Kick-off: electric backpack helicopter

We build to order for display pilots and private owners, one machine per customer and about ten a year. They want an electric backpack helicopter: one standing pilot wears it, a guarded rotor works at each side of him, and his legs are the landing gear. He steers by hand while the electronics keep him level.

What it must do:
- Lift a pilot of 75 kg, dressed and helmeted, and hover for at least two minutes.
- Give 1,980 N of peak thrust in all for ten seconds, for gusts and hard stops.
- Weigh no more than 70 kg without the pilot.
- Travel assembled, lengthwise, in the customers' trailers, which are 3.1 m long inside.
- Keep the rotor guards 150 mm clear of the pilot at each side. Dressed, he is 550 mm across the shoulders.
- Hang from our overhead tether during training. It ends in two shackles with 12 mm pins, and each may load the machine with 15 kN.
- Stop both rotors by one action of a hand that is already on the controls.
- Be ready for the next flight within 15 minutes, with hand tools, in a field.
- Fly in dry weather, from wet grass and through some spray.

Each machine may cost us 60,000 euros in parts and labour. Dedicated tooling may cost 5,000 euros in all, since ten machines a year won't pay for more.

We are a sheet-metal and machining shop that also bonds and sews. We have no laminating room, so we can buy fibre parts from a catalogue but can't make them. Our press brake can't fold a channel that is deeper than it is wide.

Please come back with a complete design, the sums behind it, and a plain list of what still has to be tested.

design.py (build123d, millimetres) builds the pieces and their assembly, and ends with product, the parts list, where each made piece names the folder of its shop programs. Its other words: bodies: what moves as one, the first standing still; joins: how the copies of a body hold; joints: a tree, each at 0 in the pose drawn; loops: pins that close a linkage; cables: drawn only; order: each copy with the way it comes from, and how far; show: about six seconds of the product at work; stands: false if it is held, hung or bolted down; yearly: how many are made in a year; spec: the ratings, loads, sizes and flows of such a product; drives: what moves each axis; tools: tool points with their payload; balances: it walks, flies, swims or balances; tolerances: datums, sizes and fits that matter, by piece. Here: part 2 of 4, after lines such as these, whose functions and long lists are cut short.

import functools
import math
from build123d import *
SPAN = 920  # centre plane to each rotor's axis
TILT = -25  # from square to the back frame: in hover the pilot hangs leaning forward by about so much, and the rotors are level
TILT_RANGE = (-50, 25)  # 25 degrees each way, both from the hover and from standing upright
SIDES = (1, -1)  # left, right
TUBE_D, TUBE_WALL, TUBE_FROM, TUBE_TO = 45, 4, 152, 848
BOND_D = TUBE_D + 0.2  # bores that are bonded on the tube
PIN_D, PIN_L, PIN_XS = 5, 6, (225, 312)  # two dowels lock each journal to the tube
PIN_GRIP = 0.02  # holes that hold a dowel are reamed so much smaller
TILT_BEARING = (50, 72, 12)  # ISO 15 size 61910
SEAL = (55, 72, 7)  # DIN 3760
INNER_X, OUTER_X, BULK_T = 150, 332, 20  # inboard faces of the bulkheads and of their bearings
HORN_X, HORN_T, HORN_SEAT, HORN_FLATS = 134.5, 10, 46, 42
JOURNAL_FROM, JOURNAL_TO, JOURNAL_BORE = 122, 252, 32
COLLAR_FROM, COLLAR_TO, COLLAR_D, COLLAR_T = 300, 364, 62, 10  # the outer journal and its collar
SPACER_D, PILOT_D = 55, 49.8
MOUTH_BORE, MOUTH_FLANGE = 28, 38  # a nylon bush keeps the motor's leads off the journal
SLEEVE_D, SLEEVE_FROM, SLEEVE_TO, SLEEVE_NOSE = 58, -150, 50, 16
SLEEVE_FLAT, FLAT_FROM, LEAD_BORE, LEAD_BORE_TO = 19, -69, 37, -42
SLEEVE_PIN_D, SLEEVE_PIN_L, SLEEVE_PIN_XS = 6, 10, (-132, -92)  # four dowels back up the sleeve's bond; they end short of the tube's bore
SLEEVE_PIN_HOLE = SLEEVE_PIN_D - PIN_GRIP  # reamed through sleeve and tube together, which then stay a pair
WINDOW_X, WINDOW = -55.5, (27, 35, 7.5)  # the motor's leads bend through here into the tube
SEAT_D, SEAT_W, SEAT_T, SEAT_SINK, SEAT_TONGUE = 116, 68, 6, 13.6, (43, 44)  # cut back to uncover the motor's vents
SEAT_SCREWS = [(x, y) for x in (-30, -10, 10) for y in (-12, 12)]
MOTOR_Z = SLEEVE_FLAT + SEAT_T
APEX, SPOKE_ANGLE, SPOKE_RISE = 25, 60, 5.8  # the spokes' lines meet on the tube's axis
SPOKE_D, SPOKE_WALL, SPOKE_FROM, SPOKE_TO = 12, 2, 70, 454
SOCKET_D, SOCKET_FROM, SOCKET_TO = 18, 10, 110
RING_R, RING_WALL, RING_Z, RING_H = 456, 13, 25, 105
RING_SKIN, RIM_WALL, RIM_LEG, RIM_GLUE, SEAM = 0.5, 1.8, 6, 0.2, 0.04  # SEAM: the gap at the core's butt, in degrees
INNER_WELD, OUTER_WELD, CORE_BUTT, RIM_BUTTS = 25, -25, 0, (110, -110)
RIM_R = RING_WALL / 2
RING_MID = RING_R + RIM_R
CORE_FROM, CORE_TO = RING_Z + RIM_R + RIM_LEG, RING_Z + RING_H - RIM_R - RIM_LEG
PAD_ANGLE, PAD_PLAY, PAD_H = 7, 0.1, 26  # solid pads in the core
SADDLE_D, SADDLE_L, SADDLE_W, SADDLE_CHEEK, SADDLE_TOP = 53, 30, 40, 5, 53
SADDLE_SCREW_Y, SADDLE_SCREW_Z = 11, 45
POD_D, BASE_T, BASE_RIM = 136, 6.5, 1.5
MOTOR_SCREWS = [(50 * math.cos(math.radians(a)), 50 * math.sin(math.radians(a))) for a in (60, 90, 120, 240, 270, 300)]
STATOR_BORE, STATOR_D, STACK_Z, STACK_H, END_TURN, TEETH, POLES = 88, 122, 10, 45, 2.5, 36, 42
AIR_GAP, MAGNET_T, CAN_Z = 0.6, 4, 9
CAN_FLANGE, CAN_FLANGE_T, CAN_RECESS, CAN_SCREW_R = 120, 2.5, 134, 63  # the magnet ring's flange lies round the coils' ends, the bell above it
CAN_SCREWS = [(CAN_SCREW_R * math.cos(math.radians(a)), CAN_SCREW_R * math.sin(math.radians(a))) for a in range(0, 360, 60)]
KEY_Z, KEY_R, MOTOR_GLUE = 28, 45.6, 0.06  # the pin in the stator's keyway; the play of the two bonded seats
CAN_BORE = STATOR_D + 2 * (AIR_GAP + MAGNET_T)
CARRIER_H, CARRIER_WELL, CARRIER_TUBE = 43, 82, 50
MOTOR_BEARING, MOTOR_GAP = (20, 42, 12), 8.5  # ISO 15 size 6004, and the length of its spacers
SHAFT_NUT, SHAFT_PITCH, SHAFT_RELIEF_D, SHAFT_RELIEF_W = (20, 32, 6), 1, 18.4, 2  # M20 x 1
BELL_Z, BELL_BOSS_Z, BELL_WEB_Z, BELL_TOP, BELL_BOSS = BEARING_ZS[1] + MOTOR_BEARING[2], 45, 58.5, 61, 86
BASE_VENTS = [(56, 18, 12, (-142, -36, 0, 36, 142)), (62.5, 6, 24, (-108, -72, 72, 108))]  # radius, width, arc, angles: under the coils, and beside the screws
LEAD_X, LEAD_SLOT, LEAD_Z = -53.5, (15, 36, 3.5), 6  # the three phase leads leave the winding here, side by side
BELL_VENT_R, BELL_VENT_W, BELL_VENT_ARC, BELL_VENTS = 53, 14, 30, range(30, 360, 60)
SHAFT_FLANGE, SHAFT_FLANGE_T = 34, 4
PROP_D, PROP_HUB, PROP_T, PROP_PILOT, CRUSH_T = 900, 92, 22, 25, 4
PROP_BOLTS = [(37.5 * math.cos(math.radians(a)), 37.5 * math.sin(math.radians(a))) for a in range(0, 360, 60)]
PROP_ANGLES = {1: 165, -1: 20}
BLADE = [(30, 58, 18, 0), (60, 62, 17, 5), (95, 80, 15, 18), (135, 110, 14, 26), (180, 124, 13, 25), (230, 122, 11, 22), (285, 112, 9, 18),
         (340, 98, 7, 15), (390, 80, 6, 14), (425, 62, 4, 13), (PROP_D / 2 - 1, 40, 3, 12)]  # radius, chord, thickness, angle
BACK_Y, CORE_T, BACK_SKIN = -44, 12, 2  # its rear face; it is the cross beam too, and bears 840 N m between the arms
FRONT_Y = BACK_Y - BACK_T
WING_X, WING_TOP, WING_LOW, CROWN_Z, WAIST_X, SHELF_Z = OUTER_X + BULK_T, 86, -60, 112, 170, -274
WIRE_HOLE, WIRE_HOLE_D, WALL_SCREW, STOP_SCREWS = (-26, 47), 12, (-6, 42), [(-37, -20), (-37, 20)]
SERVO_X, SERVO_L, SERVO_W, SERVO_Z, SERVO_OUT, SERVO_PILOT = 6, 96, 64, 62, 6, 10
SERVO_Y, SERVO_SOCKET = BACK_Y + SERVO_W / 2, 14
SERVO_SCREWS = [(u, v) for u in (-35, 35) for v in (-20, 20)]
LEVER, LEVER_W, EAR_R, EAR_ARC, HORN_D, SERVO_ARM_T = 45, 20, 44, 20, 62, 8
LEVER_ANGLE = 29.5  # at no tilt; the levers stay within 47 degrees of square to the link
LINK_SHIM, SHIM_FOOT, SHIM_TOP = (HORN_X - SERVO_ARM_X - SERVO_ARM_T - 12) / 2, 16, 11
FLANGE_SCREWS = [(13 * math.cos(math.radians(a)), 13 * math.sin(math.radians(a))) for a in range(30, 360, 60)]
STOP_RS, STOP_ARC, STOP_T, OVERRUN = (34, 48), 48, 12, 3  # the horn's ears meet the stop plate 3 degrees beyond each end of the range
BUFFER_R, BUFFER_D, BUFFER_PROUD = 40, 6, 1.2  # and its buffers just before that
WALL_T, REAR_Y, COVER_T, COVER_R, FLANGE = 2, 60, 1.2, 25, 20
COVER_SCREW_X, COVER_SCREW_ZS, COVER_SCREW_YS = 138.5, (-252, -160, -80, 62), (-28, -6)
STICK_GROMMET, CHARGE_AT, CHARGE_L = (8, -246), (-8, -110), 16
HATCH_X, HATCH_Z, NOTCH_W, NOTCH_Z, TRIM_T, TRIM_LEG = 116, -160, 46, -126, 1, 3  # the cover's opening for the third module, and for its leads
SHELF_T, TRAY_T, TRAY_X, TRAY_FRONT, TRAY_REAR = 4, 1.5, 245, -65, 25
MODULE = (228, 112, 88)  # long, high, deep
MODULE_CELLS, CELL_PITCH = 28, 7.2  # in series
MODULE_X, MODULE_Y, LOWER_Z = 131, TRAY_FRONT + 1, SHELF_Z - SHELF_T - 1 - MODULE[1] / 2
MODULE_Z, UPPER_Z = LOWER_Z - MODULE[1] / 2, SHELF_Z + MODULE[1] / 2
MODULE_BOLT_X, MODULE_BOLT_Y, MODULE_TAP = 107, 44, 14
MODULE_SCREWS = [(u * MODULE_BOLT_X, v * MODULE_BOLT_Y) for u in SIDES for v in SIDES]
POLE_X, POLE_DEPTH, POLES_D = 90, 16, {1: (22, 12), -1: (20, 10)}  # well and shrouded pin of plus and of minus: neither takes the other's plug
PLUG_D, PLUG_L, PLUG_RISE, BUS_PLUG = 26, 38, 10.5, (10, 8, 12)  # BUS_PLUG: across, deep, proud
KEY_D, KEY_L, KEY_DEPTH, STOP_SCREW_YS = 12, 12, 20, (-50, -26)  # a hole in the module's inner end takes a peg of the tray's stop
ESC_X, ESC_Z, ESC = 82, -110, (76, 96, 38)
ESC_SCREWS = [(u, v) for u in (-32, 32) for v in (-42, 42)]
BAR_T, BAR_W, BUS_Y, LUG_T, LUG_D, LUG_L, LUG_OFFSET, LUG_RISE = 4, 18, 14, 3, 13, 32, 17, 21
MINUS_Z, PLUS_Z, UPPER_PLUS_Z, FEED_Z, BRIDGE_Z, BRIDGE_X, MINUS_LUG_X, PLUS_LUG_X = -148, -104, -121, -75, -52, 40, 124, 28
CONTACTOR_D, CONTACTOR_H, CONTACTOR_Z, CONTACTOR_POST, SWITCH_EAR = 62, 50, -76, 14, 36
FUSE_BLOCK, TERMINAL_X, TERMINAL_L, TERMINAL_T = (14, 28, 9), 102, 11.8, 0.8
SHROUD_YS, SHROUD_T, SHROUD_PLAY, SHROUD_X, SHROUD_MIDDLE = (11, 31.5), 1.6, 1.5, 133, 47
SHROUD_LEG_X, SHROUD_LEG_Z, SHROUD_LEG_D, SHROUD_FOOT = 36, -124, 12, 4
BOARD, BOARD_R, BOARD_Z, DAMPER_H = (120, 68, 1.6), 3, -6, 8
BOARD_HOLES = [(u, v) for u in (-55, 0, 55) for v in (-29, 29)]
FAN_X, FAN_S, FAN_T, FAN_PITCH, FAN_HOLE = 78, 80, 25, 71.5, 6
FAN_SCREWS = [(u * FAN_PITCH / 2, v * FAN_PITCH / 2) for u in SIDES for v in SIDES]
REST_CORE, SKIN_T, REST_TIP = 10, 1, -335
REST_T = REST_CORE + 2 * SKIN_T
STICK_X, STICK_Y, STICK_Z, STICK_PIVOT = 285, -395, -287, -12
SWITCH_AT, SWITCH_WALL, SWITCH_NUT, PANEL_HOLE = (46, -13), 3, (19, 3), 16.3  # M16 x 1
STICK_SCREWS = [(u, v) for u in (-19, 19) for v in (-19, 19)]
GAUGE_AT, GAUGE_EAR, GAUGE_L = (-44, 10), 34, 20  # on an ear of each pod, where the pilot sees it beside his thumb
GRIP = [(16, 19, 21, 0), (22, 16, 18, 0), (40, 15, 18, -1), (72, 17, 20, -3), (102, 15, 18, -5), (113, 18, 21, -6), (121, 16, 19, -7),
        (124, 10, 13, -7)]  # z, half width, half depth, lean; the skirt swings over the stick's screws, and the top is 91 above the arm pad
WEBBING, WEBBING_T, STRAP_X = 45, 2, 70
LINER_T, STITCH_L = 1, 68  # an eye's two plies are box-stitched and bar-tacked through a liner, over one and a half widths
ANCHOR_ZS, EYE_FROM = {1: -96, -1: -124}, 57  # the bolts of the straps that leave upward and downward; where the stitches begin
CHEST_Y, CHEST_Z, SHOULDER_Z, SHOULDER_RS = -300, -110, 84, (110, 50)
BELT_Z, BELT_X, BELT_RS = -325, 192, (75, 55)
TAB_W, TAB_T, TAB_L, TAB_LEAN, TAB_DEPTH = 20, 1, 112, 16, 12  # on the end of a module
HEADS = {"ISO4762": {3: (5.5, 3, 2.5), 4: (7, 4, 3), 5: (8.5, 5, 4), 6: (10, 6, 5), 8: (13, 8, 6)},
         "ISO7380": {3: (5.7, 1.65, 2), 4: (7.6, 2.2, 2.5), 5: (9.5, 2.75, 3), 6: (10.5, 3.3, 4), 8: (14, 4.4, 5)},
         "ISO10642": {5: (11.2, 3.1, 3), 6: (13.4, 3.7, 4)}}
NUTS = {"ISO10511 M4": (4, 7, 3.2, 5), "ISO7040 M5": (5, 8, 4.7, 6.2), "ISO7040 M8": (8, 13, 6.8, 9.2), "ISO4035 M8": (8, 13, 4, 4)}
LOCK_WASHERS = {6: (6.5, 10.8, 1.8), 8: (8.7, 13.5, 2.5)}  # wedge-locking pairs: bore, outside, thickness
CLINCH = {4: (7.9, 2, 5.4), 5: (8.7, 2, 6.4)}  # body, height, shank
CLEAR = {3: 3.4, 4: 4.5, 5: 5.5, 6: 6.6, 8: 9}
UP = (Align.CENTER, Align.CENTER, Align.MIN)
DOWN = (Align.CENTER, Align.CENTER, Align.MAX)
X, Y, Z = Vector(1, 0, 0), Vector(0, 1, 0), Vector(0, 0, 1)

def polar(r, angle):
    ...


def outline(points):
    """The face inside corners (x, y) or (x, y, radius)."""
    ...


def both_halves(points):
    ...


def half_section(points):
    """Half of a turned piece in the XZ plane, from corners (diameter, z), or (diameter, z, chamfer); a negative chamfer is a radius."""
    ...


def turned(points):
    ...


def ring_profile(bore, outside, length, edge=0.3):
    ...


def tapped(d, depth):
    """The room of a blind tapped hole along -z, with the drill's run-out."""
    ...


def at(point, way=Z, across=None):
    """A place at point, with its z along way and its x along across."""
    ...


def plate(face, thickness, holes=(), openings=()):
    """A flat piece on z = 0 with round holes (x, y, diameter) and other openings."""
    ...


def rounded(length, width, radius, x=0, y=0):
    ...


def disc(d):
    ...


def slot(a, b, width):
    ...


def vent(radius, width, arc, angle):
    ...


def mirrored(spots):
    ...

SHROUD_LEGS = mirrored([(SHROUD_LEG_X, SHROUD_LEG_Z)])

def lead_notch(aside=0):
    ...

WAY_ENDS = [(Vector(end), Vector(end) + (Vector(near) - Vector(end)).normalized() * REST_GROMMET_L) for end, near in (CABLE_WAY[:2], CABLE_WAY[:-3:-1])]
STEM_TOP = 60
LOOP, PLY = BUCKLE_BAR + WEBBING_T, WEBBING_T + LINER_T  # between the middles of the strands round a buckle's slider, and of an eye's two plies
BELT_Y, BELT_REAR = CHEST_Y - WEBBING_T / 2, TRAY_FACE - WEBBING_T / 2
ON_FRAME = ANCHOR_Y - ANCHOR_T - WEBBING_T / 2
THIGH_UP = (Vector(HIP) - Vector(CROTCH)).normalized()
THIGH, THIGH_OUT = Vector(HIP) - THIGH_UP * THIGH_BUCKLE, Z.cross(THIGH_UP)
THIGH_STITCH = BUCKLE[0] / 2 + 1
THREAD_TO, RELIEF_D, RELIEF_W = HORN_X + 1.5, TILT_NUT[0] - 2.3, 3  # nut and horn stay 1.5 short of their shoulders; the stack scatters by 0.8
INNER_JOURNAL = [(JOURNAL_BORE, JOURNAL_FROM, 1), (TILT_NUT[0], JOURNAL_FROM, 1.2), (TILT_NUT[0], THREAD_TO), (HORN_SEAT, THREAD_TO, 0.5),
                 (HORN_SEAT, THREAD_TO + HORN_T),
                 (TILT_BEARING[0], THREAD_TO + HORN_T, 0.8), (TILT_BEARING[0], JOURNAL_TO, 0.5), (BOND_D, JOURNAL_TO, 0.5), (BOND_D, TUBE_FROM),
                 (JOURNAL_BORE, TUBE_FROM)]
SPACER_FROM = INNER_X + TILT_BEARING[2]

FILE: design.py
OUTER_JOURNAL = [(BOND_D, COLLAR_FROM, 0.5), (PILOT_D, COLLAR_FROM, 0.8), (PILOT_D, OUTER_X - 1), (TILT_BEARING[0], OUTER_X),
                 (TILT_BEARING[0], OUTER_X + TILT_BEARING[2]),
                 (SEAL[0], OUTER_X + TILT_BEARING[2], 1), (SEAL[0], COLLAR_TO - COLLAR_T), (COLLAR_D, COLLAR_TO - COLLAR_T, 0.5), (COLLAR_D, COLLAR_TO, 2),
                 (BOND_D, COLLAR_TO, 0.5)]
SPACER_BORE = TILT_BEARING[0] + 0.2
JOURNAL_SPACER = ring_profile(SPACER_BORE, SPACER_D, OUTER_X - SPACER_FROM)
HORN_RING = ring_profile(TILT_BEARING[0] + 0.1, 57, INNER_X - HORN_X - HORN_T)


def make_inner_journal():
    with BuildPart() as journal:
        revolve(half_section(INNER_JOURNAL), Axis.Z)
        with Locations((0, 0, THREAD_TO - RELIEF_W)):  # the thread's run-out
            add(turned(ring_profile(RELIEF_D, HORN_SEAT, RELIEF_W, 0)), mode=Mode.SUBTRACT)
        with Locations(*[(0, k * (HORN_FLATS / 2 + 5), THREAD_TO) for k in SIDES]):  # the flats that drive the horn
            Box(HORN_SEAT, 10, HORN_T, align=UP, mode=Mode.SUBTRACT)
        with Locations(at((0, 0, PIN_XS[0]), X)):
            Cylinder((PIN_D - PIN_GRIP) / 2, TILT_BEARING[0] + 2, mode=Mode.SUBTRACT)
    return journal.part


def make_outer_journal():
    with BuildPart() as journal:
        revolve(half_section(OUTER_JOURNAL), Axis.Z)
        with Locations(at((0, 0, PIN_XS[1]), X)):
            Cylinder((PIN_D - PIN_GRIP) / 2, PILOT_D + 2, mode=Mode.SUBTRACT)
    return journal.part


def make_journal_spacer():
    return turned(JOURNAL_SPACER)


def make_horn_ring():
    return turned(HORN_RING)


def sector(radius, start, end):
    arc = Edge.make_circle(radius, start_angle=start, end_angle=end)
    return Face(Wire([Edge.make_line((0, 0), arc @ 0), arc, Edge.make_line(arc @ 1, (0, 0))]))


def horn_outline():
    """A hub with the lever, and an ear for each end of the range."""
    lower, upper = (k * (180 - STOP_ARC - OVERRUN) - LEVER_ANGLE - end for k, end in zip((-1, 1), TILT_RANGE))
    with BuildSketch() as sketch:
        Circle(HORN_D / 2)
        with Locations((LEVER / 2, 0)):
            SlotCenterToCenter(LEVER, LEVER_W)
        fillet(sketch.vertices().filter_by(lambda v: abs(math.hypot(v.X, v.Y) - HORN_D / 2) < 0.01), 6)
        add([sector(EAR_R, lower, lower + EAR_ARC), sector(EAR_R, upper - EAR_ARC, upper)])
        fillet(sketch.vertices().filter_by(lambda v: abs(math.hypot(v.X, v.Y) - HORN_D / 2) < 0.01 and abs(v.Y) > LEVER_W), 2)
    return sketch.face()


BUFFERS = [polar(BUFFER_R, 180 + k * (STOP_ARC - math.degrees(math.asin((BUFFER_D / 2 - BUFFER_PROUD) / BUFFER_R)))) for k in SIDES]


def make_stop_plate():
    """Lies between the horn and the back frame, and is screwed through the side wall to the bulkhead."""
    with BuildSketch() as sketch:
        add(sector(STOP_RS[1], 180 - STOP_ARC, 180 + STOP_ARC))
        Circle(STOP_RS[0], mode=Mode.SUBTRACT)
        Rectangle(-2 * BACK_Y - 1, 2 * STOP_RS[1], mode=Mode.INTERSECT)
    return plate(sketch.face(), STOP_T, [(*p, CLEAR[5]) for p in STOP_SCREWS] + [(*p, BUFFER_D + 0.1) for p in BUFFERS])


def horn_bore():
    with BuildSketch() as sketch:
        Circle(HORN_SEAT / 2 + 0.1)
        Rectangle(HORN_D, HORN_FLATS + 0.04, rotation=-LEVER_ANGLE, mode=Mode.INTERSECT)
        fillet(sketch.vertices(), 3.5)
    return sketch.face()


def make_horn():
    return plate(horn_outline(), HORN_T, [(LEVER, 0, 8)], [horn_bore()])


def servo_arm_outline():
    with BuildSketch() as sketch:
        Circle(19)
        with Locations((LEVER / 2, 0)):
            SlotCenterToCenter(LEVER, LEVER_W)
        fillet(sketch.vertices().filter_by(lambda v: abs(math.hypot(v.X, v.Y) - 19) < 0.01), 12)
    return sketch.face()


def make_servo_arm():
    return plate(servo_arm_outline(), SERVO_ARM_T, [(0, 0, SERVO_PILOT), (LEVER, 0, 8), *[(*p, CLEAR[4]) for p in FLANGE_SCREWS]])


LINK_SHIM_PROFILE = [(8.3, 0), (SHIM_FOOT, 0), (SHIM_FOOT, LINK_SHIM - (SHIM_FOOT - SHIM_TOP) / 2), (SHIM_TOP, LINK_SHIM), (8.3, LINK_SHIM)]


def make_link_shim():
    """A cone of tempered steel with its foot on the lever. It bears the pin's 18 kN of preload, which keeps the joint shut up to 38 N m."""
    return turned(LINK_SHIM_PROFILE)


# ======== Hub and ring
SLEEVE = [(BOND_D, SLEEVE_FROM, 0.5), (SLEEVE_D, SLEEVE_FROM, 2), (SLEEVE_D, SLEEVE_TO, -SLEEVE_NOSE), (0, SLEEVE_TO), (0, LEAD_BORE_TO),
          (LEAD_BORE, LEAD_BORE_TO), (LEAD_BORE, TUBE_TO - SPAN), (BOND_D, TUBE_TO - SPAN)]
ALONG_X = Plane.YZ.location  # lays a turned piece along the arm
SEAT_TAP = 16


def spoke_way(k):
    level, rise = polar(1, SPOKE_RISE)
    return Vector(*polar(level, k * SPOKE_ANGLE), rise)


def on_spoke(k, distance):
    return at(APEX * X + spoke_way(k) * distance, spoke_way(k))


def spoke_crossing(radius):
    """The angle about the rotor's axis, and the height, at which the rear spoke passes this radius."""
    along = math.sqrt(radius**2 - (APEX * math.sin(math.radians(SPOKE_ANGLE))) ** 2) - APEX * math.cos(math.radians(SPOKE_ANGLE))
    x, y = polar(along, SPOKE_ANGLE)
    return math.degrees(math.atan2(y, x + APEX)), along * math.tan(math.radians(SPOKE_RISE))


def make_hub_sleeve():
    with BuildPart() as sleeve:
        revolve(ALONG_X * half_section(SLEEVE), Axis.X)
        with Locations((FLAT_FROM, 0, SLEEVE_FLAT)):
            Box(2 * SEAT_D, SLEEVE_D, SLEEVE_D, align=(Align.MIN, Align.CENTER, Align.MIN), mode=Mode.SUBTRACT)
        with BuildSketch():
            with Locations((WINDOW_X, 0)):
                RectangleRounded(*WINDOW)
        extrude(amount=SLEEVE_FLAT, mode=Mode.SUBTRACT)
        with Locations(*[(x, y, SLEEVE_FLAT) for x, y in SEAT_SCREWS]):
            add(tapped(6, SEAT_TAP), mode=Mode.SUBTRACT)
        with Locations(*[at((x, 0, 0), Y) for x in SLEEVE_PIN_XS]):
            Cylinder(SLEEVE_PIN_HOLE / 2, SLEEVE_D + 2, mode=Mode.SUBTRACT)
        with Locations(*[on_spoke(k, SOCKET_FROM) for k in SIDES]):
            Cylinder(SOCKET_D / 2, SLEEVE_D, align=UP, mode=Mode.SUBTRACT)
    return sleeve.part


def make_motor_seat():
    with BuildSketch() as blank:
        Circle(SEAT_D / 2)
        Rectangle(SEAT_W, SEAT_D + 2, mode=Mode.INTERSECT)
        add(rounded(*SEAT_TONGUE, 6, -SEAT_TONGUE[0] / 2))
        fillet(blank.vertices().filter_by(lambda v: abs(abs(v.X) - SEAT_W / 2) < 0.01), 2)
    with BuildPart() as seat:
        add(plate(blank.face(), SEAT_T, [(*p, CLEAR[6]) for p in MOTOR_SCREWS]))
        with Locations(*[(x, y, SEAT_T) for x, y in SEAT_SCREWS]):
            CounterSinkHole(CLEAR[6] / 2, SEAT_SINK / 2, counter_sink_angle=90)
    return seat.part


SOCKET = [(0, SOCKET_FROM), (SOCKET_D - 0.1, SOCKET_FROM, 0.8), (SOCKET_D - 0.1, SOCKET_TO - 10), (15, SOCKET_TO), (SPOKE_D + 0.2, SOCKET_TO, 0.4),
          (SPOKE_D + 0.2, SPOKE_FROM), (0, SPOKE_FROM)]


def make_spoke_socket():
    return turned(SOCKET)


def make_spoke():
    with BuildPart() as spoke:
        with BuildSketch():
            Circle(SPOKE_D / 2)
            Circle(SPOKE_D / 2 - SPOKE_WALL, mode=Mode.SUBTRACT)
        extrude(amount=SPOKE_TO - SPOKE_FROM)
    return spoke.part


def make_spoke_plug():
    bore = SPOKE_D - 2 * SPOKE_WALL - 0.2
    return turned([(0, -8), (bore, -8, 0.8), (bore, 0), (SPOKE_D, 0), (SPOKE_D, 4.5, -1.5), (0, 4.5)])


def round_ring(bore_r, outer_r, low, high, middle, arc):
    """A stretch of the ring's wall, arc degrees long about the angle middle."""
    return Solid.revolve(Rot(0, 0, middle - arc / 2) * (Plane.XZ * outline([(bore_r, low), (outer_r, low), (outer_r, high), (bore_r, high)])), arc, Axis.Z)


SKIN_HOLE = SPOKE_D + 0.6


def skin_holes(radius):
    """Angle, height and diameter of the holes in a skin."""
    angle, height = spoke_crossing(radius)
    screw = 180 - math.degrees(math.asin(SADDLE_SCREW_Y / radius))
    return [(k * a, z, d) for a, z, d in ((angle, height, SKIN_HOLE), (screw, SADDLE_SCREW_Z, CLEAR[4])) for k in SIDES]


def ring_skin(radius):
    with BuildPart() as skin:
        add(round_ring(radius, radius + RING_SKIN, RING_Z + RIM_R, RING_Z + RING_H - RIM_R, 0, 360))
        for angle, z, d in skin_holes(radius):
            with Locations(at((*polar(radius, angle), z), polar(1, angle))):
                Cylinder(d / 2, 6, mode=Mode.SUBTRACT)
    return skin.part


INNER_SKIN_R, OUTER_SKIN_R = RING_R, RING_R + RING_WALL - RING_SKIN
CORE_R = (RING_R + RING_SKIN, OUTER_SKIN_R)
PAD_AT = spoke_crossing(RING_MID)[0]


def make_inner_ring_skin():
    return ring_skin(INNER_SKIN_R)


def make_outer_ring_skin():
    return ring_skin(OUTER_SKIN_R)


def rim_section():
    """A round nose on two legs that go between the skins. Its ends butt between whole skins; it is drawn whole."""
    leg, bore = RIM_R - RING_SKIN - RIM_GLUE, RIM_R - RIM_WALL
    return outline(both_halves([(bore, bore, bore), (bore, -RIM_LEG), (leg, -RIM_LEG), (leg, 0), (RIM_R, 0), (RIM_R, RIM_R, RIM_R)]))


def make_ring_rim():
    with BuildPart() as rim:
        revolve(Plane.XZ * Pos(RING_MID, 0) * rim_section(), Axis.Z)
    return rim.part


def make_ring_core():
    with BuildPart() as core:
        add(round_ring(*CORE_R, CORE_FROM, CORE_TO, CORE_BUTT + 180, 360 - SEAM))
        for angle in (PAD_AT, -PAD_AT, 180):
            add(round_ring(RING_R, RING_R + RING_WALL, CORE_FROM, CORE_FROM + PAD_H, angle, PAD_ANGLE + PAD_PLAY), mode=Mode.SUBTRACT)
    return core.part


def make_rear_spoke_pad():
    with BuildPart() as pad:
        add(round_ring(*CORE_R, CORE_FROM, CORE_FROM + PAD_H, PAD_AT, PAD_ANGLE))
        with Locations(on_spoke(1, SPOKE_TO)):
            Cylinder(SPOKE_D / 2 + 0.1, 60, mode=Mode.SUBTRACT)
    return pad.part


def make_front_spoke_pad():
    return mirror(make_rear_spoke_pad(), Plane.XZ)


def make_saddle_pad():
    with BuildPart() as pad:
        add(round_ring(*CORE_R, CORE_FROM, CORE_FROM + PAD_H, 180, PAD_ANGLE))
        with Locations(*[at((-RING_MID, k * SADDLE_SCREW_Y, SADDLE_SCREW_Z), X) for k in SIDES]):
            Cylinder(CLEAR[4] / 2, 30, mode=Mode.SUBTRACT)
    return pad.part


FORK = RIM_R + SADDLE_CHEEK


def make_ring_saddle():
    """Bonded on the tube, whose axis is its x; the ring stands in its fork."""
    with BuildPart() as saddle:
        with Locations(at((0, 0, 0), X)):
            Cylinder(SADDLE_D / 2, SADDLE_L)
        chamfer(saddle.edges().filter_by(GeomType.CIRCLE), 2)
        extrude(Plane.YZ * outline(both_halves([(SADDLE_W / 2, 0), (SADDLE_W / 2, SADDLE_TOP, 8)])), FORK, both=True)
        with Locations(at((0, 0, 0), X)):
            Cylinder(BOND_D / 2, SADDLE_L, mode=Mode.SUBTRACT)
        groove = outline([(RING_R, RING_Z, RIM_R), (RING_R + RING_WALL, RING_Z, RIM_R), (RING_R + RING_WALL, SADDLE_TOP + 1), (RING_R, SADDLE_TOP + 1)])
        add(Pos(RING_MID, 0) * Solid.revolve(Rot(0, 0, 170) * (Plane.XZ * groove), 20, Axis.Z), mode=Mode.SUBTRACT)
        with Locations(*[at((0, k * SADDLE_SCREW_Y, SADDLE_SCREW_Z), X) for k in SIDES]):
            Cylinder(CLEAR[4] / 2, 2 * FORK, mode=Mode.SUBTRACT)
    return saddle.part


# ======== Motor
STATOR_SEAT, CAN_SEAT, CARRIER_BORE = STATOR_BORE - MOTOR_GLUE, CAN_RECESS - MOTOR_GLUE, MOTOR_BEARING[1] - 0.02  # the bore is N7
CARRIER = [(CARRIER_BORE, 0, 0.5), (SEAT_D + 0.3, 0), (SEAT_D + 0.3, -BASE_RIM), (POD_D, -BASE_RIM, 1), (POD_D, BASE_T, 0.5), (STATOR_BORE + 3, BASE_T),
           (STATOR_BORE + 3, STACK_Z), (STATOR_SEAT, STACK_Z), (STATOR_SEAT, CARRIER_H, 0.8), (37, CARRIER_H), (37, BELL_Z), (CARRIER_BORE, BELL_Z)]
BELL_BORE = MOTOR_BEARING[0] - 0.06  # shrunk on the shaft, and clamped under its flange by the nut
BELL = [(BELL_BORE, BELL_Z, 0.3), (26, BELL_Z), (26, BELL_BOSS_Z), (BELL_BOSS, BELL_BOSS_Z, 0.5), (BELL_BOSS, BELL_WEB_Z, 0.8), (CAN_SEAT, BELL_WEB_Z, 0.5),
        (CAN_SEAT, BELL_TOP, 0.3), (SHAFT_FLANGE + 0.4, BELL_TOP), (SHAFT_FLANGE + 0.4, BELL_TOP - SHAFT_FLANGE_T),
        (BELL_BORE, BELL_TOP - SHAFT_FLANGE_T, 0.5)]
SHAFT_FROM, SHAFT_THREAD_TO, CRUSH_Z = 1, MOTOR_GAP + 2, BELL_TOP + PROP_T
SHAFT = [(0, SHAFT_FROM), (MOTOR_BEARING[0], SHAFT_FROM, 1), (MOTOR_BEARING[0], BELL_TOP - SHAFT_FLANGE_T), (SHAFT_FLANGE, BELL_TOP - SHAFT_FLANGE_T, 0.3),
         (SHAFT_FLANGE, BELL_TOP - 0.2),
         (PROP_PILOT - 0.05, BELL_TOP - 0.2), (PROP_PILOT - 0.05, CRUSH_Z + CRUSH_T, 1), (0, CRUSH_Z + CRUSH_T)]
OUTER_SPACER = ring_profile(37, MOTOR_BEARING[1] - 0.1, MOTOR_GAP)
INNER_SPACER = ring_profile(MOTOR_BEARING[0] + 0.1, 26, MOTOR_GAP)  # matched to the outer one, to preload the bearings


def base_vents():
    return [vent(radius, width, arc, angle) for radius, width, arc, angles in BASE_VENTS for angle in angles]


def bell_vents():
    return [vent(BELL_VENT_R, BELL_VENT_W, BELL_VENT_ARC, a) for a in BELL_VENTS]


def make_stator_carrier():
    with BuildPart() as carrier:
        revolve(half_section(CARRIER), Axis.Z)
        with BuildSketch(Plane.XY.offset(BASE_T)):
            Circle(CARRIER_WELL / 2)
            Circle(CARRIER_TUBE / 2, mode=Mode.SUBTRACT)
        extrude(amount=CARRIER_H, mode=Mode.SUBTRACT)
        with BuildSketch(Plane.XY.offset(BASE_T)):
            add(base_vents())
            with Locations((LEAD_X, 0)):
                RectangleRounded(*LEAD_SLOT)
            with Locations(*MOTOR_SCREWS):
                Circle(3)
        extrude(amount=-BASE_T - BASE_RIM, mode=Mode.SUBTRACT)
        with Locations(at((CARRIER_WELL / 2, 0, KEY_Z), X)):
            Cylinder((PIN_D - PIN_GRIP) / 2, 2 * PIN_L, mode=Mode.SUBTRACT)
    return carrier.part


def make_rotor_bell():
    with BuildPart() as bell:
        revolve(half_section(BELL), Axis.Z)
        with BuildSketch(Plane.XY.offset(BELL_TOP)):
            add(bell_vents())
            with Locations(*PROP_BOLTS):
                Circle(4)
            with Locations(*CAN_SCREWS):
                Circle(CLEAR[3] / 2)
        extrude(amount=BELL_BOSS_Z - BELL_TOP, mode=Mode.SUBTRACT)
    return bell.part


def make_rotor_shaft():
    with BuildPart() as shaft:
        revolve(half_section(SHAFT), Axis.Z)
        with Locations((0, 0, SHAFT_THREAD_TO - SHAFT_RELIEF_W)):  # the thread's run-out
            add(turned(ring_profile(SHAFT_RELIEF_D, SHAFT_FLANGE, SHAFT_RELIEF_W, 0)), mode=Mode.SUBTRACT)
    return shaft.part


def make_outer_bearing_spacer():
    return turned(OUTER_SPACER)


def make_inner_bearing_spacer():
    return turned(INNER_SPACER)


def make_crush_plate():
    return plate(disc(PROP_HUB + 2), CRUSH_T, [(0, 0, PROP_PILOT + 0.4), *[(*p, 8.4) for p in PROP_BOLTS]])


TOOTH_W, YOKE_R, SHOE_R = 4, 47.5, 59.5

def make_stator_core():
    with BuildPart() as core:
        with BuildSketch(Plane.XY.offset(STACK_Z)):
            Circle(STATOR_D / 2)
            Circle(STATOR_BORE / 2, mode=Mode.SUBTRACT)
            Rectangle(KEY_R + 0.3, PIN_D + 0.1, align=(Align.MIN, Align.CENTER), mode=Mode.SUBTRACT)  # keyway
            inner, outer = (r * math.tan(math.pi / TEETH) - TOOTH_W / 2 for r in (YOKE_R, SHOE_R))
            with PolarLocations(0, TEETH, 180 / TEETH):
                add(outline([(YOKE_R, -inner), (SHOE_R, -outer), (SHOE_R, -1.2), (STATOR_D, -1.2), (STATOR_D, 1.2), (SHOE_R, 1.2), (SHOE_R, outer),
                             (YOKE_R, inner)]), mode=Mode.SUBTRACT)
        extrude(amount=STACK_H)
    return core.part


LEAD_D = 10.5  # 35 mm2, silicone


def make_stator_winding():
    """A coil on each tooth, the ring that links them, and the potted gland that grips the flying leads."""
    with BuildPart() as coil:
        with BuildSketch(Plane.YZ.offset(YOKE_R + 0.6)):
            with Locations((0, STACK_Z + STACK_H / 2)):
                RectangleRounded(8.1, STACK_H + 2 * END_TURN, 3.5)
                Rectangle(TOOTH_W + 0.1, STACK_H, mode=Mode.SUBTRACT)
        extrude(amount=SHOE_R - YOKE_R - 1.2)
    with BuildPart() as winding:
        with BuildSketch(Plane.XY.offset(BASE_T + 1)):
            Circle(58)
            Circle(50, mode=Mode.SUBTRACT)
        extrude(amount=1.6)
        with PolarLocations(0, TEETH):
            add(coil.part)
        extrude(Pos(0, 0, LEAD_Z) * rounded(LEAD_SLOT[0] - 2, LEAD_SLOT[1] - 2, LEAD_SLOT[2], LEAD_X), BASE_T + 2.5 - LEAD_Z)
    return winding.part


def make_magnet_ring():
    under = BELL_WEB_Z - CAN_FLANGE_T
    with BuildPart() as ring:
        with BuildSketch(Plane.XY.offset(STACK_Z)):
            Circle(CAN_BORE / 2 + 1)
            Circle(STATOR_D / 2 + AIR_GAP, mode=Mode.SUBTRACT)
            with PolarLocations(STATOR_D / 2 + AIR_GAP, POLES):
                Rectangle(2 * MAGNET_T - 0.4, 0.8, mode=Mode.SUBTRACT)
        extrude(amount=STACK_H)
        revolve(half_section([(CAN_BORE, CAN_Z), (POD_D, CAN_Z), (POD_D, BELL_TOP, 0.3), (CAN_RECESS, BELL_TOP, 0.3), (CAN_RECESS, BELL_WEB_Z),
                              (CAN_FLANGE, BELL_WEB_Z), (CAN_FLANGE, under), (CAN_BORE, under)]), Axis.Z)
        with Locations(*[(*p, under) for p in CAN_SCREWS]):
            Cylinder(1.5, CAN_FLANGE_T, align=UP, mode=Mode.SUBTRACT)
    return ring.part


def aerofoil(radius, chord, thickness, angle):
    """A blade's section with its nose toward +y."""
    camber = 0.04 * chord * min(angle / 12, 1)
    stations = [(1 - math.cos(math.pi * k / 8)) / 2 for k in range(9)]
    half = [5 * thickness * (0.297 * math.sqrt(s) - 0.126 * s - 0.352 * s**2 + 0.284 * s**3 - 0.1 * s**4) + 0.3 * s for s in stations]
    upper, lower = ([Vector(radius, chord * (0.45 - s), camber * (4 * s * (1 - s) - 0.6) + k * h).rotate(Axis.X, angle) for s, h in zip(stations, half)]
                    for k in SIDES)
    return Face(Wire([Edge.make_spline(upper[::-1] + lower[1:]), Edge.make_line(lower[-1], upper[-1])]))


@functools.cache
def make_right_propeller():
    """Lifts when it turns anticlockwise, seen from above."""
    blade = loft([aerofoil(*row) for row in BLADE])
    with BuildPart() as prop:
        Cylinder(PROP_HUB / 2, PROP_T, align=UP)
        with Locations(Pos(0, 0, PROP_T / 2), Pos(0, 0, PROP_T / 2) * Rot(0, 0, 180)):
            add(blade)
        Cylinder(PROP_PILOT / 2, PROP_T, align=UP, mode=Mode.SUBTRACT)
        with Locations(*PROP_BOLTS):
            Cylinder(4.1, PROP_T, align=UP, mode=Mode.SUBTRACT)
    return prop.part


def make_left_propeller():
    return mirror(make_right_propeller(), Plane.XZ)


# ======== Bus bars and the flight controller, in the frame's x and z
def strips(runs, width):
    return [slot(a, b, width) for a, b in runs]


def bar(runs, holes):
    """Tinned, then insulated with epoxy powder everywhere but on the faces that bear."""
    with BuildSketch() as sketch:
        add(strips(runs, BAR_W))
    return plate(sketch.face(), BAR_T, holes)


MINUS_LUGS, PLUS_LUGS = mirrored([(MINUS_LUG_X, MINUS_Z)]), mirrored([(PLUS_LUG_X, PLUS_Z)])
UPPER_LUGS = [(LUG_OFFSET, MINUS_Z), (LUG_OFFSET, UPPER_PLUS_Z)]
MINUS_POSTS, FEED_POSTS = mirrored([(ESC_X, MINUS_Z)]), [*mirrored([(ESC_X, FEED_Z)]), (CONTACTOR_POST, CONTACTOR_Z)]
PLUS_POST, FUSES_AT, TERMINALS = (-CONTACTOR_POST, CONTACTOR_Z), (-SWITCH_EAR, CONTACTOR_Z), mirrored([(TERMINAL_X, MINUS_Z)])
KNEES = mirrored([(BRIDGE_X, BRIDGE_Z)])
FEED_RUNS = [KNEES, *zip(KNEES, FEED_POSTS), ((CONTACTOR_POST, BRIDGE_Z), FEED_POSTS[2])]


def make_minus_bar():
    return bar([MINUS_LUGS], [(*p, CLEAR[8]) for p in (*MINUS_POSTS, *MINUS_LUGS, UPPER_LUGS[0])] + [(*p, CLINCH[4][2]) for p in TERMINALS])


def make_plus_bar():
    """From the modules to the contactor and the fuse block."""
    return bar([PLUS_LUGS, ((-CONTACTOR_POST, PLUS_Z), PLUS_POST), (PLUS_POST, FUSES_AT), ((LUG_OFFSET, PLUS_Z), UPPER_LUGS[1])],
               [(*FUSES_AT, CLINCH[4][2]), *[(*p, CLEAR[8]) for p in (PLUS_POST, *PLUS_LUGS, UPPER_LUGS[1])]])


def make_feed_bar():
    """From the contactor to both motor controllers."""
    return bar(FEED_RUNS, [(*p, CLEAR[8]) for p in FEED_POSTS])


def shroud_outline(aside):
    with BuildSketch() as sketch:
        add(strips([MINUS_LUGS, *FEED_RUNS, mirrored([(PLUS_LUG_X + LUG_L - 8, PLUS_Z)])], BAR_W + 2 * aside))
        add(rounded(2 * (SHROUD_MIDDLE + aside - SHROUD_PLAY), BRIDGE_Z - MINUS_Z, 2, 0, (BRIDGE_Z + MINUS_Z) / 2))
        Rectangle(2 * SHROUD_X, -4 * MINUS_Z, mode=Mode.INTERSECT)
    return sketch.face()


def make_bar_shroud():
    """Covers every bar, lug and post against fingers, tools and spray; a rib parts plus from minus. Its z is the frame's -y."""
    low, top = SHROUD_YS
    edge = BAR_W / 2 + SHROUD_PLAY + SHROUD_T / 2
    notches = [*mirrored([(MINUS_LUG_X + 1, MINUS_Z - edge, LUG_D + 8, BAR_W), (PLUS_LUG_X + LUG_L + 2, PLUS_Z, 12, LUG_D + 1), (TERMINAL_X, MINUS_Z + edge, 6, 6)]),
               (FUSES_AT[0], BRIDGE_Z + edge, FUSE_BLOCK[0], 8)]
    with BuildPart() as shroud:
        extrude(Pos(0, 0, -low) * shroud_outline(SHROUD_PLAY + SHROUD_T), top + SHROUD_T - low, -Z)
        extrude(Pos(0, 0, -low) * shroud_outline(SHROUD_PLAY), top - low, -Z, mode=Mode.SUBTRACT)
        with Locations((0, (UPPER_PLUS_Z + MINUS_Z) / 2, -low)):
            Box(2 * SHROUD_MIDDLE, SHROUD_T, top - low, align=DOWN)
        for x, z, wide, high in notches:
            with Locations((x, z, -low)):
                Box(wide, high, top - low, align=DOWN, mode=Mode.SUBTRACT)
        with BuildSketch(Plane.XY.offset(-low)):  # the third module's leads
            add(slot((0, UPPER_PLUS_Z), (0, HATCH_Z - 10), LEAD_D + 0.5))
            with Locations(*[(0, z) for _, z in UPPER_LUGS]):
                Circle(LUG_D / 2 + 0.5)
        extrude(amount=low - top - SHROUD_T, mode=Mode.SUBTRACT)
        with Locations(*[(*p, -BACK_Y) for p in SHROUD_LEGS]):
            Cylinder(SHROUD_LEG_D / 2, top - BACK_Y, align=DOWN)
            Cylinder(CLEAR[4] / 2, SHROUD_FOOT, align=DOWN, mode=Mode.SUBTRACT)
        with Locations(*[(*p, -BACK_Y - SHROUD_FOOT) for p in SHROUD_LEGS]):
            Cylinder(SHROUD_LEG_D / 2 - SHROUD_T, top - BACK_Y, align=DOWN, mode=Mode.SUBTRACT)
    return shroud.part


def make_flight_controller():
    return plate(rounded(*BOARD[:2], BOARD_R), BOARD[2], [(*p, 3.2) for p in BOARD_HOLES])


# ======== Bought pieces
@functools.cache
def fastener(name):
    """A standard screw, nut, stud or dowel, by its name."""
    kind, size = name.split()
    d, length = (*map(float, size.lstrip("M").split("x")), 0)[:2]
    if kind == "CLINCH":
        body, high, shank = CLINCH[d]
        return turned([(d, -0.9), (shank, -0.9), (shank, 0), (body, 0), (body, high), (d, high)])
    if kind in ("ISO2338", "STUD"):
        return turned([(0, 0), (d, 0, 0.1 * d) if kind == "ISO2338" else (d, 0), (d, length, 0.1 * d), (0, length)])
    if kind == "TAPPING":
        return turned([(0, -length), (0.6, -length), (d, 0.8 * d - length), (d, 0), (1.9 * d, 0), (1.9 * d, 0.8 * d, -1), (0, 0.8 * d)])
    with BuildPart() as piece:
        if name in NUTS:
            _, flats, hexagon, high = NUTS[name]
            with BuildSketch():
                RegularPolygon(flats / 2, 6, major_radius=False)
            extrude(amount=hexagon)
            Cylinder(0.45 * flats, high, align=UP)
            Cylinder(d / 2, high, align=UP, mode=Mode.SUBTRACT)
        else:
            wide, high, key = HEADS[kind][d]
            head = {"ISO4762": [(d, 0), (wide, 0), (wide, high, 0.1 * high), (0, high)], "ISO10642": [(d, -high), (wide, 0), (0, 0)],
                    "ISO7380": [(d, 0), (wide, 0), (wide, 0.15 * high), (0.8 * wide, high, -0.7 * high), (0, high)]}[kind]
            revolve(half_section([(0, -length), (d, -length, 0.1 * d), *head]), Axis.Z)
            with BuildSketch(Plane.XY.offset(head[-1][1])):
                RegularPolygon(key / 2, 6, major_radius=False)
            extrude(amount=-0.55 * high, mode=Mode.SUBTRACT)
    return piece.part


def bearing_ring(size, inner):
    """One ring of a sealed ball bearing; the outer one carries the seals."""
    bore, outside, width = size
    split, shoulder = bore + (outside - bore) * 0.32, outside - (outside - bore) * 0.3
    if inner:
        return turned(ring_profile(bore, split, width))
    return turned([(split + 0.4, 0.5), (shoulder, 0.5), (shoulder, 0), (outside, 0, 0.3), (outside, width, 0.3), (shoulder, width), (shoulder, width - 0.5),
                   (split + 0.4, width - 0.5)])


def locknut(size):
    bore, outside, high = size
    with BuildPart() as nut:
        revolve(half_section([(bore, 0), (outside - 7, 0), (outside, 2), (outside, high, 0.5), (bore, high)]), Axis.Z)
        with PolarLocations(outside / 2, 4):
            Box(4, 5, 2 * high, mode=Mode.SUBTRACT)
    return nut.part


def make_lip_seal():
    d, outside, w = SEAL
    return turned([(d + 4, 0), (outside + 0.2, 0, 0.5), (outside + 0.2, w, 0.5), (outside - 4, w), (outside - 4, 2), (d + 5, 2), (d + 5, w - 0.5), (d + 3, w - 0.5),
                   (d, 0.7 * w)])


def make_servo_case():
    """Its axis is z, and its tapped side looks to -y."""
    with BuildPart() as case:
        with BuildSketch():
            RectangleRounded(SERVO_W, SERVO_W, 7)
        extrude(amount=SERVO_L / 2, both=True)
        chamfer(case.edges().group_by(Axis.Z)[0] + case.edges().group_by(Axis.Z)[-1], 1)
        with Locations((0, 0, SERVO_L / 2)):
            Cylinder(22.1, 10, align=DOWN, mode=Mode.SUBTRACT)
        with Locations(*[at((v, -SERVO_W / 2, u), Y) for u, v in SERVO_SCREWS]):
            Cylinder(2.5, 13, align=UP, mode=Mode.SUBTRACT)
        with Locations(*[(0, SERVO_W / 2, k * SERVO_SOCKET) for k in SIDES]):
            Box(16, 6, 12, mode=Mode.SUBTRACT)  # sockets for 24 V and the bus
    return case.part


def make_servo_output():
    with BuildPart() as output:
        revolve(half_section([(0, -SERVO_OUT - 10), (44, -SERVO_OUT - 10), (44, 0, 0.5), (SERVO_PILOT - 0.05, 0), (SERVO_PILOT - 0.05, 4, 0.5), (0, 4)]),
                Axis.Z)
        with Locations(*FLANGE_SCREWS):
            Cylinder(2, 11, align=DOWN, mode=Mode.SUBTRACT)
    return output.part


def rod_end(head, shank):
    """ISO 12240-4, M8: the ball's bore is y and the shank points to -z."""
    with BuildPart() as body:
        with Locations(at((0, 0, 0), Y)):
            Cylinder(head / 2, 9)
        fillet(body.edges().filter_by(GeomType.CIRCLE), 1.3)
        revolve(half_section(shank), Axis.Z)
        Sphere(7.97, rotation=(90, 0, 0), mode=Mode.SUBTRACT)
    return body.part


def make_male_rod_end():
    return rod_end(24, [(0, -10), (8, -10), (8, -42, 0.8), (0, -42)])


def make_female_rod_end():
    return rod_end(22, [(0, -9.5), (12.5, -9.5), (12.5, -31), (14, -31), (14, -36), (8, -36), (8, -20), (0, -20)])


def make_rod_end_ball():
    with BuildPart() as ball:
        Sphere(7.94)
        Box(16, 16, 12, mode=Mode.INTERSECT)
        Cylinder(4, 12, mode=Mode.SUBTRACT)
    return ball.part


def eared_box(size, ear_pitch, screw, ear_t):
    """A unit on z = 0 with a screw ear at each end of its x."""
    with BuildPart() as unit:
        add(plate(rounded(2 * ear_pitch + 2.4 * screw, min(size[1], 3.4 * screw + 6), 2), ear_t, [(k * ear_pitch, 0, CLEAR[screw]) for k in SIDES]))
        with BuildSketch():
            RectangleRounded(*size[:2], min(size[:2]) * 0.12)
        extrude(amount=size[2])
    return unit.part


POST_TAP = 14


def post(height, screw=8, d=16):
    """A terminal post on z = 0, tapped from its top."""
    return turned([(0, 0), (d, 0), (d, height), (screw, height), (screw, height - POST_TAP), (0, height - POST_TAP)])


MODULE_SIDE_SCREWS = [(u * MODULE_BOLT_X, v * MODULE[1] / 2, MODULE[2] / 2) for u in SIDES for v in SIDES]


def make_battery_module():
    """Cased pouch cells between two end plates, which take the screws. The touch-proof sockets are sunk in its top; plus and the tab lie at -x."""
    length, width, high = MODULE
    with BuildPart() as module:
        Box(length, width, high, align=UP)
        chamfer(module.edges().filter_by(Axis.X), 2)
        with BuildSketch(Plane.YZ):
            with Locations((0, high / 2)):
                Rectangle(width + 2, high + 2)
                RectangleRounded(width - 3, high - 3, 3, mode=Mode.SUBTRACT)
        gap = extrude(amount=0.4, both=True, mode=Mode.PRIVATE)
        with GridLocations(CELL_PITCH, 0, MODULE_CELLS + 1, 1):
            add(gap, mode=Mode.SUBTRACT)
        for pole, (well, pin) in POLES_D.items():
            with Locations((-pole * POLE_X, 0, high - POLE_DEPTH)):
                add(turned(ring_profile(pin, well, POLE_DEPTH, 0)), mode=Mode.SUBTRACT)
        with Locations((0, 0, high)):
            Cylinder(BUS_PLUG[0] / 2, BUS_PLUG[1], align=DOWN, mode=Mode.SUBTRACT)
        with Locations(*MODULE_SCREWS, *[at(spot, -Y * spot[1]) for spot in MODULE_SIDE_SCREWS]):
            Cylinder(3, MODULE_TAP, align=UP, mode=Mode.SUBTRACT)
        with Locations(at((-length / 2, 0, TAB_DEPTH), X)):
            Cylinder(3, 11, align=UP, mode=Mode.SUBTRACT)
        with Locations(at((length / 2, 0, KEY_DEPTH), -X)):
            Cylinder(KEY_D / 2, KEY_L, align=UP, mode=Mode.SUBTRACT)
    return module.part


def battery_plug(pole):
    """Stands on the module's face, with its lead along x. It swivels in its socket, and the button on its head frees the latch."""
    well, pin = POLES_D[pole]
    top = 2 * PLUG_RISE - 3
    with BuildPart() as plug:
        revolve(half_section([(pin, -POLE_DEPTH), (well, -POLE_DEPTH, 1), (well, 3), (PLUG_D, 3), (PLUG_D, top, 1.5), (10, top), (10, top + 1.5, 0.5),
                              (0, top + 1.5), (0, 0.5), (pin, 0.5)]), Axis.Z)
        with Locations(at((0, 0, PLUG_RISE), X)):
            Cylinder(PLUG_RISE - 3.5, PLUG_L, align=UP)
    return plug.part


def make_bus_plug():
    d, deep, proud = BUS_PLUG
    return turned([(0, -deep), (d, -deep, 0.5), (d, 0), (d + 2, 0), (d + 2, proud - 3, 0.5), (6, proud - 3), (6, proud), (0, proud)])


PHASE_POSTS, PHASE_Y, PHASE_SOCKET, PHASE_PLUG = (-14, 0, 14), -24, (10, 14), 18


def make_motor_controller():
    """Stands on z = 0 with the phase sockets toward +y."""
    wide, long, high = ESC
    with BuildPart() as esc:
        add(plate(rounded(wide, long, 3), 4, [(*p, CLEAR[4]) for p in ESC_SCREWS]))
        with BuildSketch():
            Rectangle(wide - 24, long)
            Rectangle(wide, long - 24)
        extrude(amount=high)
        with BuildSketch(Plane.XY.offset(high)):
            with Locations((0, -2)):
                with GridLocations(6, 0, 13, 1):
                    Rectangle(2, 52)
        extrude(amount=13)
        with Locations(*[(0, z - ESC_Z, high - 2) for z in (MINUS_Z, FEED_Z)]):
            add(post(BUS_Y - BACK_Y - high + 2, d=15))
        with Locations(*[at((u, long / 2, PHASE_Y - BACK_Y), Y) for u in PHASE_POSTS]):
            Cylinder(PHASE_SOCKET[0] / 2, PHASE_SOCKET[1], align=DOWN, mode=Mode.SUBTRACT)
    return esc.part


def make_phase_plug():
    d, deep = PHASE_SOCKET
    return turned([(0, -deep), (d, -deep, 1), (d, 0), (LUG_D, 0), (LUG_D, PHASE_PLUG, 1), (0, PHASE_PLUG)])


def make_contactor():
    """Bistable: one coil closes it and another opens it."""
    with BuildPart() as contactor:
        add(plate(slot((-SWITCH_EAR, 0), (SWITCH_EAR, 0), 14), 4, [(k * SWITCH_EAR, 0, CLEAR[5]) for k in SIDES]))
        Cylinder(CONTACTOR_D / 2, CONTACTOR_H, align=UP)
        with Locations(*[(k * CONTACTOR_POST, 0, BUS_Y - BACK_Y) for k in SIDES]):
            Cylinder(8, POST_TAP, align=DOWN)
            Cylinder(4, POST_TAP, align=DOWN, mode=Mode.SUBTRACT)
    return contactor.part


def cable_lug(barrel, length):
    """The barrel, in its shrunk sleeve, ends at the place given and looks along its z."""
    with BuildPart() as lug:
        half = [(-8.5, -8.5, 8.5), (8, -8.5, 6), (LUG_OFFSET + 4, -LUG_D / 2, 4)]
        add(plate(outline([*half, *[(x, -y, r) for x, y, r in half[::-1]]]), LUG_T, [(0, 0, 8.4)]))
        with Locations(barrel):
            Cylinder(LUG_D / 2, length, align=DOWN)
            Cylinder(LEAD_D / 2 - 1, length - 4, align=DOWN, mode=Mode.SUBTRACT)
    return lug.part


def make_cable_lug():
    return cable_lug(at((LUG_L, 0, LUG_D / 2), X), LUG_L - 13)


def make_angle_lug():
    return cable_lug(Pos(LUG_OFFSET, 0, LUG_RISE), LUG_RISE)


def make_small_terminal():
    with BuildPart() as terminal:
        with BuildSketch():
            Circle(4.25)
            Rectangle(7.6, 3.4, align=(Align.MIN, Align.CENTER))
            Circle(2.15, mode=Mode.SUBTRACT)
        extrude(amount=TERMINAL_T)
        with Locations(at((TERMINAL_L, 0, 2), X)):
            Cylinder(2, 4.8, align=DOWN)
            Cylinder(2 - TERMINAL_T, 4.8, align=DOWN, mode=Mode.SUBTRACT)
    return terminal.part


def make_fuse_block():
    """Its foot takes the current from the bar that it is screwed to."""
    return plate(rounded(*FUSE_BLOCK[:2], 2), FUSE_BLOCK[2], [(0, 0, CLEAR[4])])


def make_charge_socket():
    with BuildPart() as socket:
        revolve(half_section([(0, -CHARGE_L), (14, -CHARGE_L), (14, -10), (16, -10), (16, 0), (21, 0), (21, 2.5, 0.8), (0, 2.5)]), Axis.Z)
        with Locations((3.5, 0, 2.5), (-3.5, 0, 2.5)):
            Cylinder(1.5, 10, align=DOWN, mode=Mode.SUBTRACT)
    return socket.part


def lock_washer(d):
    return turned(ring_profile(*LOCK_WASHERS[d], 0))


def make_damper():
    return turned([(0, -6), (3, -6), (3, 0), (8, 0), (8, DAMPER_H), (3, DAMPER_H), (3, DAMPER_H - 5.5), (0, DAMPER_H - 5.5)])


def make_fan():
    with BuildPart() as fan:
        add(plate(rounded(FAN_S, FAN_S, 3.5), FAN_T, [(*p, 4.3) for p in FAN_SCREWS]))
        Cylinder(38.2, FAN_T, align=UP, mode=Mode.SUBTRACT)
        Cylinder(17.5, FAN_T - 1, align=UP)
        with PolarLocations(28, 4):
            Box(22, 4, 3, align=UP)
        with Locations((0, 0, 14)):
            with PolarLocations(26, 7):
                Box(20, 22, 1.2, rotation=(40, 0, 0))  # the blades
    return fan.part


def grommet(hole, bore, panel, flange):
    return turned([(bore, flange, 0.4), (hole + 4, flange, 0.5), (hole + 4, 0), (hole, 0), (hole, -panel), (hole + 4, -panel),
                   (hole + 4, -panel - flange, 0.5), (bore, -panel - flange, 0.4)])


def oval_grommet(length, sizes, panel, flange):
    """Lies along x, with the panel's upper face on z = 0."""
    bore, hole, rim = (slot((-length / 2, 0), (length / 2, 0), width) for width in sizes)
    with BuildPart() as lining:
        extrude(rim, flange, Z)
        extrude(hole, panel, -Z)
        extrude(Pos(0, 0, -panel) * rim, flange, -Z)
        extrude(bore, panel + flange, both=True, mode=Mode.SUBTRACT)
    return lining.part


def make_edge_trim():
    """Lines the cover's notch; z = 0 is the cover's outer face."""
    with BuildPart() as trim:
        extrude(Pos(0, 0, -TRIM_T) * lead_notch(TRIM_LEG), COVER_T + 2 * TRIM_T, Z)
        add(plate(lead_notch(2 * TRIM_LEG), COVER_T, openings=[lead_notch()]), mode=Mode.SUBTRACT)
        extrude(lead_notch(-TRIM_T), 2 * TRIM_LEG, both=True, mode=Mode.SUBTRACT)
        split(bisect_by=Plane((0, HATCH_Z), z_dir=Y))
    return trim.part


def make_mouth_bush():
    length = TUBE_FROM - JOURNAL_FROM + 2
    return turned([(MOUTH_BORE, -3, -2.5), (MOUTH_FLANGE, -3, 0.5), (MOUTH_FLANGE, 0), (JOURNAL_BORE, 0), (JOURNAL_BORE, length, 0.4), (MOUTH_BORE, length, -1.5)])


def make_wire_bush():
    d, length = WIRE_HOLE_D, WALL_T + BULK_T
    return turned([(d - 2, -length, 0.3), (d, -length, 0.4), (d, 0), (d + 4, 0), (d + 4, 1.2), (d - 2, 1.2, 0.5)])


def make_stick_base():
    with BuildPart() as base:
        add(plate(rounded(46, 46, 4), 3, [(*p, 3.2) for p in STICK_SCREWS]))
        Cylinder(18, 26, align=DOWN)
        with Locations((0, 0, STICK_PIVOT)):
            Sphere(9.05, mode=Mode.SUBTRACT)
            Cone(6.5, 14, 3 - STICK_PIVOT, align=UP, mode=Mode.SUBTRACT)
    return base.part


def make_stick_stem():
    with BuildPart() as stem:
        with Locations((0, 0, STICK_PIVOT)):
            Sphere(9)
            Cylinder(5, STEM_TOP - STICK_PIVOT, align=UP)
        with Locations((0, 6, GRIP[0][0] - 1)):
            Box(12, 4, STEM_TOP, align=UP, mode=Mode.SUBTRACT)
    return stem.part


SWITCH_BODY = [(0, -28), (14, -28), (14, -10), (16, -10), (16, 0)]


def make_stop_button():
    """The mushroom head lies 8 mm down in its guard collar, where only a fingertip reaches it."""
    return turned([*SWITCH_BODY, (30, 0), (30, 22, 0.5), (27, 22, 0.5), (27, 3), (12, 3), (12, 8), (24, 8), (24, 14, -4), (0, 14)])


def make_gauge():
    """A bar of lamps and a sounder."""
    with BuildPart() as gauge:
        revolve(half_section([(0, -GAUGE_L), (14, -GAUGE_L), *SWITCH_BODY[2:], (30, 0), (30, 7, 1), (0, 7)]), Axis.Z)
        with Locations((0, -2, 7)):
            with GridLocations(2.8, 0, 8, 1):
                Box(2, 8, 0.6, align=DOWN, mode=Mode.SUBTRACT)
        with Locations(*[(x, 8, 7) for x in (-4, 0, 4)]):
            Cylinder(1, 2, align=DOWN, mode=Mode.SUBTRACT)
    return gauge.part


def make_panel_nut():
    with BuildPart() as nut:
        with BuildSketch():
            RegularPolygon(SWITCH_NUT[0] / 2, 6, major_radius=False)
            Circle(8, mode=Mode.SUBTRACT)
        extrude(amount=SWITCH_NUT[1])
    return nut.part


def make_key_switch():
    with BuildPart() as switch:
        revolve(half_section([*SWITCH_BODY, (20, 0), (20, 4, 1), (0, 4)]), Axis.Z)
        extrude(Plane.XZ * outline(both_halves([(3, 3), (3, 9), (9, 9, 4), (9, 24, 6)])), 1, both=True)
    return switch.part


# ======== Places
def arm(s):
    """The arm of a side: x outward, z along the thrust."""
    return Rot(TILT, 0, 0) * Rot(0, 0, 90 - 90 * s)


def hub(s):
    return arm(s) * Pos(SPAN, 0, 0)


def motor(s, z=0):
    return hub(s) * Pos(0, 0, MOTOR_Z + z)


def spin(s, z=0):
    return motor(s, z) * Rot(0, 0, PROP_ANGLES[s])


def axle(s, x):
    """A place on the axle with its z outward."""
    return arm(s) * Pos(x, 0, 0) * ALONG_X


def across(s, x, thickness, y=0, z=0, angle=0):
    """A flat piece in the frame's y and z, with its inboard face at x."""
    return Pos(x if s > 0 else -x - thickness, y, z) * Rot(angle, 0, 0) * ALONG_X


def behind(x, z, y=BACK_Y):
    """Behind the back frame, looking to the rear, with y up."""
    return at((x, y, z), Y, -X)


def before(x, z, y=FRONT_Y):
    """Looking forward, with x and y along the frame's x and z."""
    return at((x, y, z), -Y, X)


def rest(s, z, thickness):
    return Pos(0, 0, SHELF_Z + z) if s > 0 else Pos(0, 0, SHELF_Z + z + thickness) * Rot(0, 180, 0)


def stick(s, x=0, y=0, z=0):
    return Pos(s * STICK_X + x, STICK_Y + y, STICK_Z + z)


LEVER_NOW = LEVER_ANGLE + TILT
HORN_PIN = polar(LEVER, LEVER_NOW)
SERVO_PIN = (SERVO_Y + HORN_PIN[0], SERVO_Z + HORN_PIN[1])
LINK_WAY = Vector(0, SERVO_Y, SERVO_Z).normalized()
WALL_IN = INNER_X - WALL_T
COVER_SPOTS = [*[at((x, REAR_Y, z), Y) for x, z in mirrored([(COVER_SCREW_X, z) for z in COVER_SCREW_ZS])],
               *[at((x, y, CROWN_Z)) for x, y in mirrored([(COVER_SCREW_X, y) for y in COVER_SCREW_YS])]]
FAN_SPOTS = mirrored([(FAN_X + u, ESC_Z + v) for u, v in FAN_SCREWS])
MODULE_SPOTS = [*[behind(s * MODULE_X, LOWER_Z, MODULE_Y) * Rot(0, 0, 90 - 90 * s) for s in SIDES], behind(0, UPPER_Z)]
TAB_SPOTS = [at((s * (MODULE_X + MODULE[0] / 2), MODULE_Y + TAB_DEPTH, LOWER_Z), s * X, s * Y) * Rot(0, 0, s * TAB_LEAN) for s in SIDES]
THIGH_SPOTS = [at(X * s * STRAP_X + Vector(0, *tuple(THIGH + THIGH_OUT * LOOP / 2)[:2]), (0, *tuple(THIGH_OUT)[:2]), (0, *tuple(THIGH_UP)[:2])) for s in SIDES]
BUCKLE_SPOTS = [before(0, z, BELT_Y - LOOP / 2) for z in (BELT_Z, CHEST_Z)] + THIGH_SPOTS
ANCHOR_SPOTS = [before(s * STRAP_X, z) * Rot(0, 0, 90 - 90 * way) for s in SIDES for way, z in ANCHOR_ZS.items()]
LINER_SPOTS = [*[place * Pos(0, EYE_FROM + STITCH_L / 2, FRONT_Y - ON_FRAME - WEBBING_T / 2 - LINER_T) for place in ANCHOR_SPOTS],
               *[place * Pos(-THIGH_STITCH - STITCH_L / 2, 0, (WEBBING_T - LOOP) / 2) * Rot(0, 0, 90) for place in THIGH_SPOTS]]
GROMMET_SPOTS = [at((s * (a + b).X / 2, (a + b).Y / 2, SHELF_Z + top), Z, (s * (b - a).X, (b - a).Y)) for s in SIDES
                 for (a, b), top in zip(WAY_ENDS, (SKIN_T, REST_T))]
BAR_TOP, ESC_TOP, PIN_R = BUS_Y + BAR_T, ESC_Z + ESC[1] / 2, TUBE_D / 2 - TUBE_WALL + 0.2
LUG_SPOTS = [at((x, BAR_TOP, z), Y, way) for (x, z), way in zip(MINUS_LUGS + PLUS_LUGS, (-Z, -Z, X, -X))]
LUG_BOLTS = [*MINUS_LUGS, UPPER_LUGS[0], *PLUS_LUGS, UPPER_LUGS[1]]
FLOOR_Z, TRAY_TOP = MODULE_Z - TRAY_T, SHELF_Z - SHELF_T - TRAY_T
FLIP = Rot(180, 0, 0)
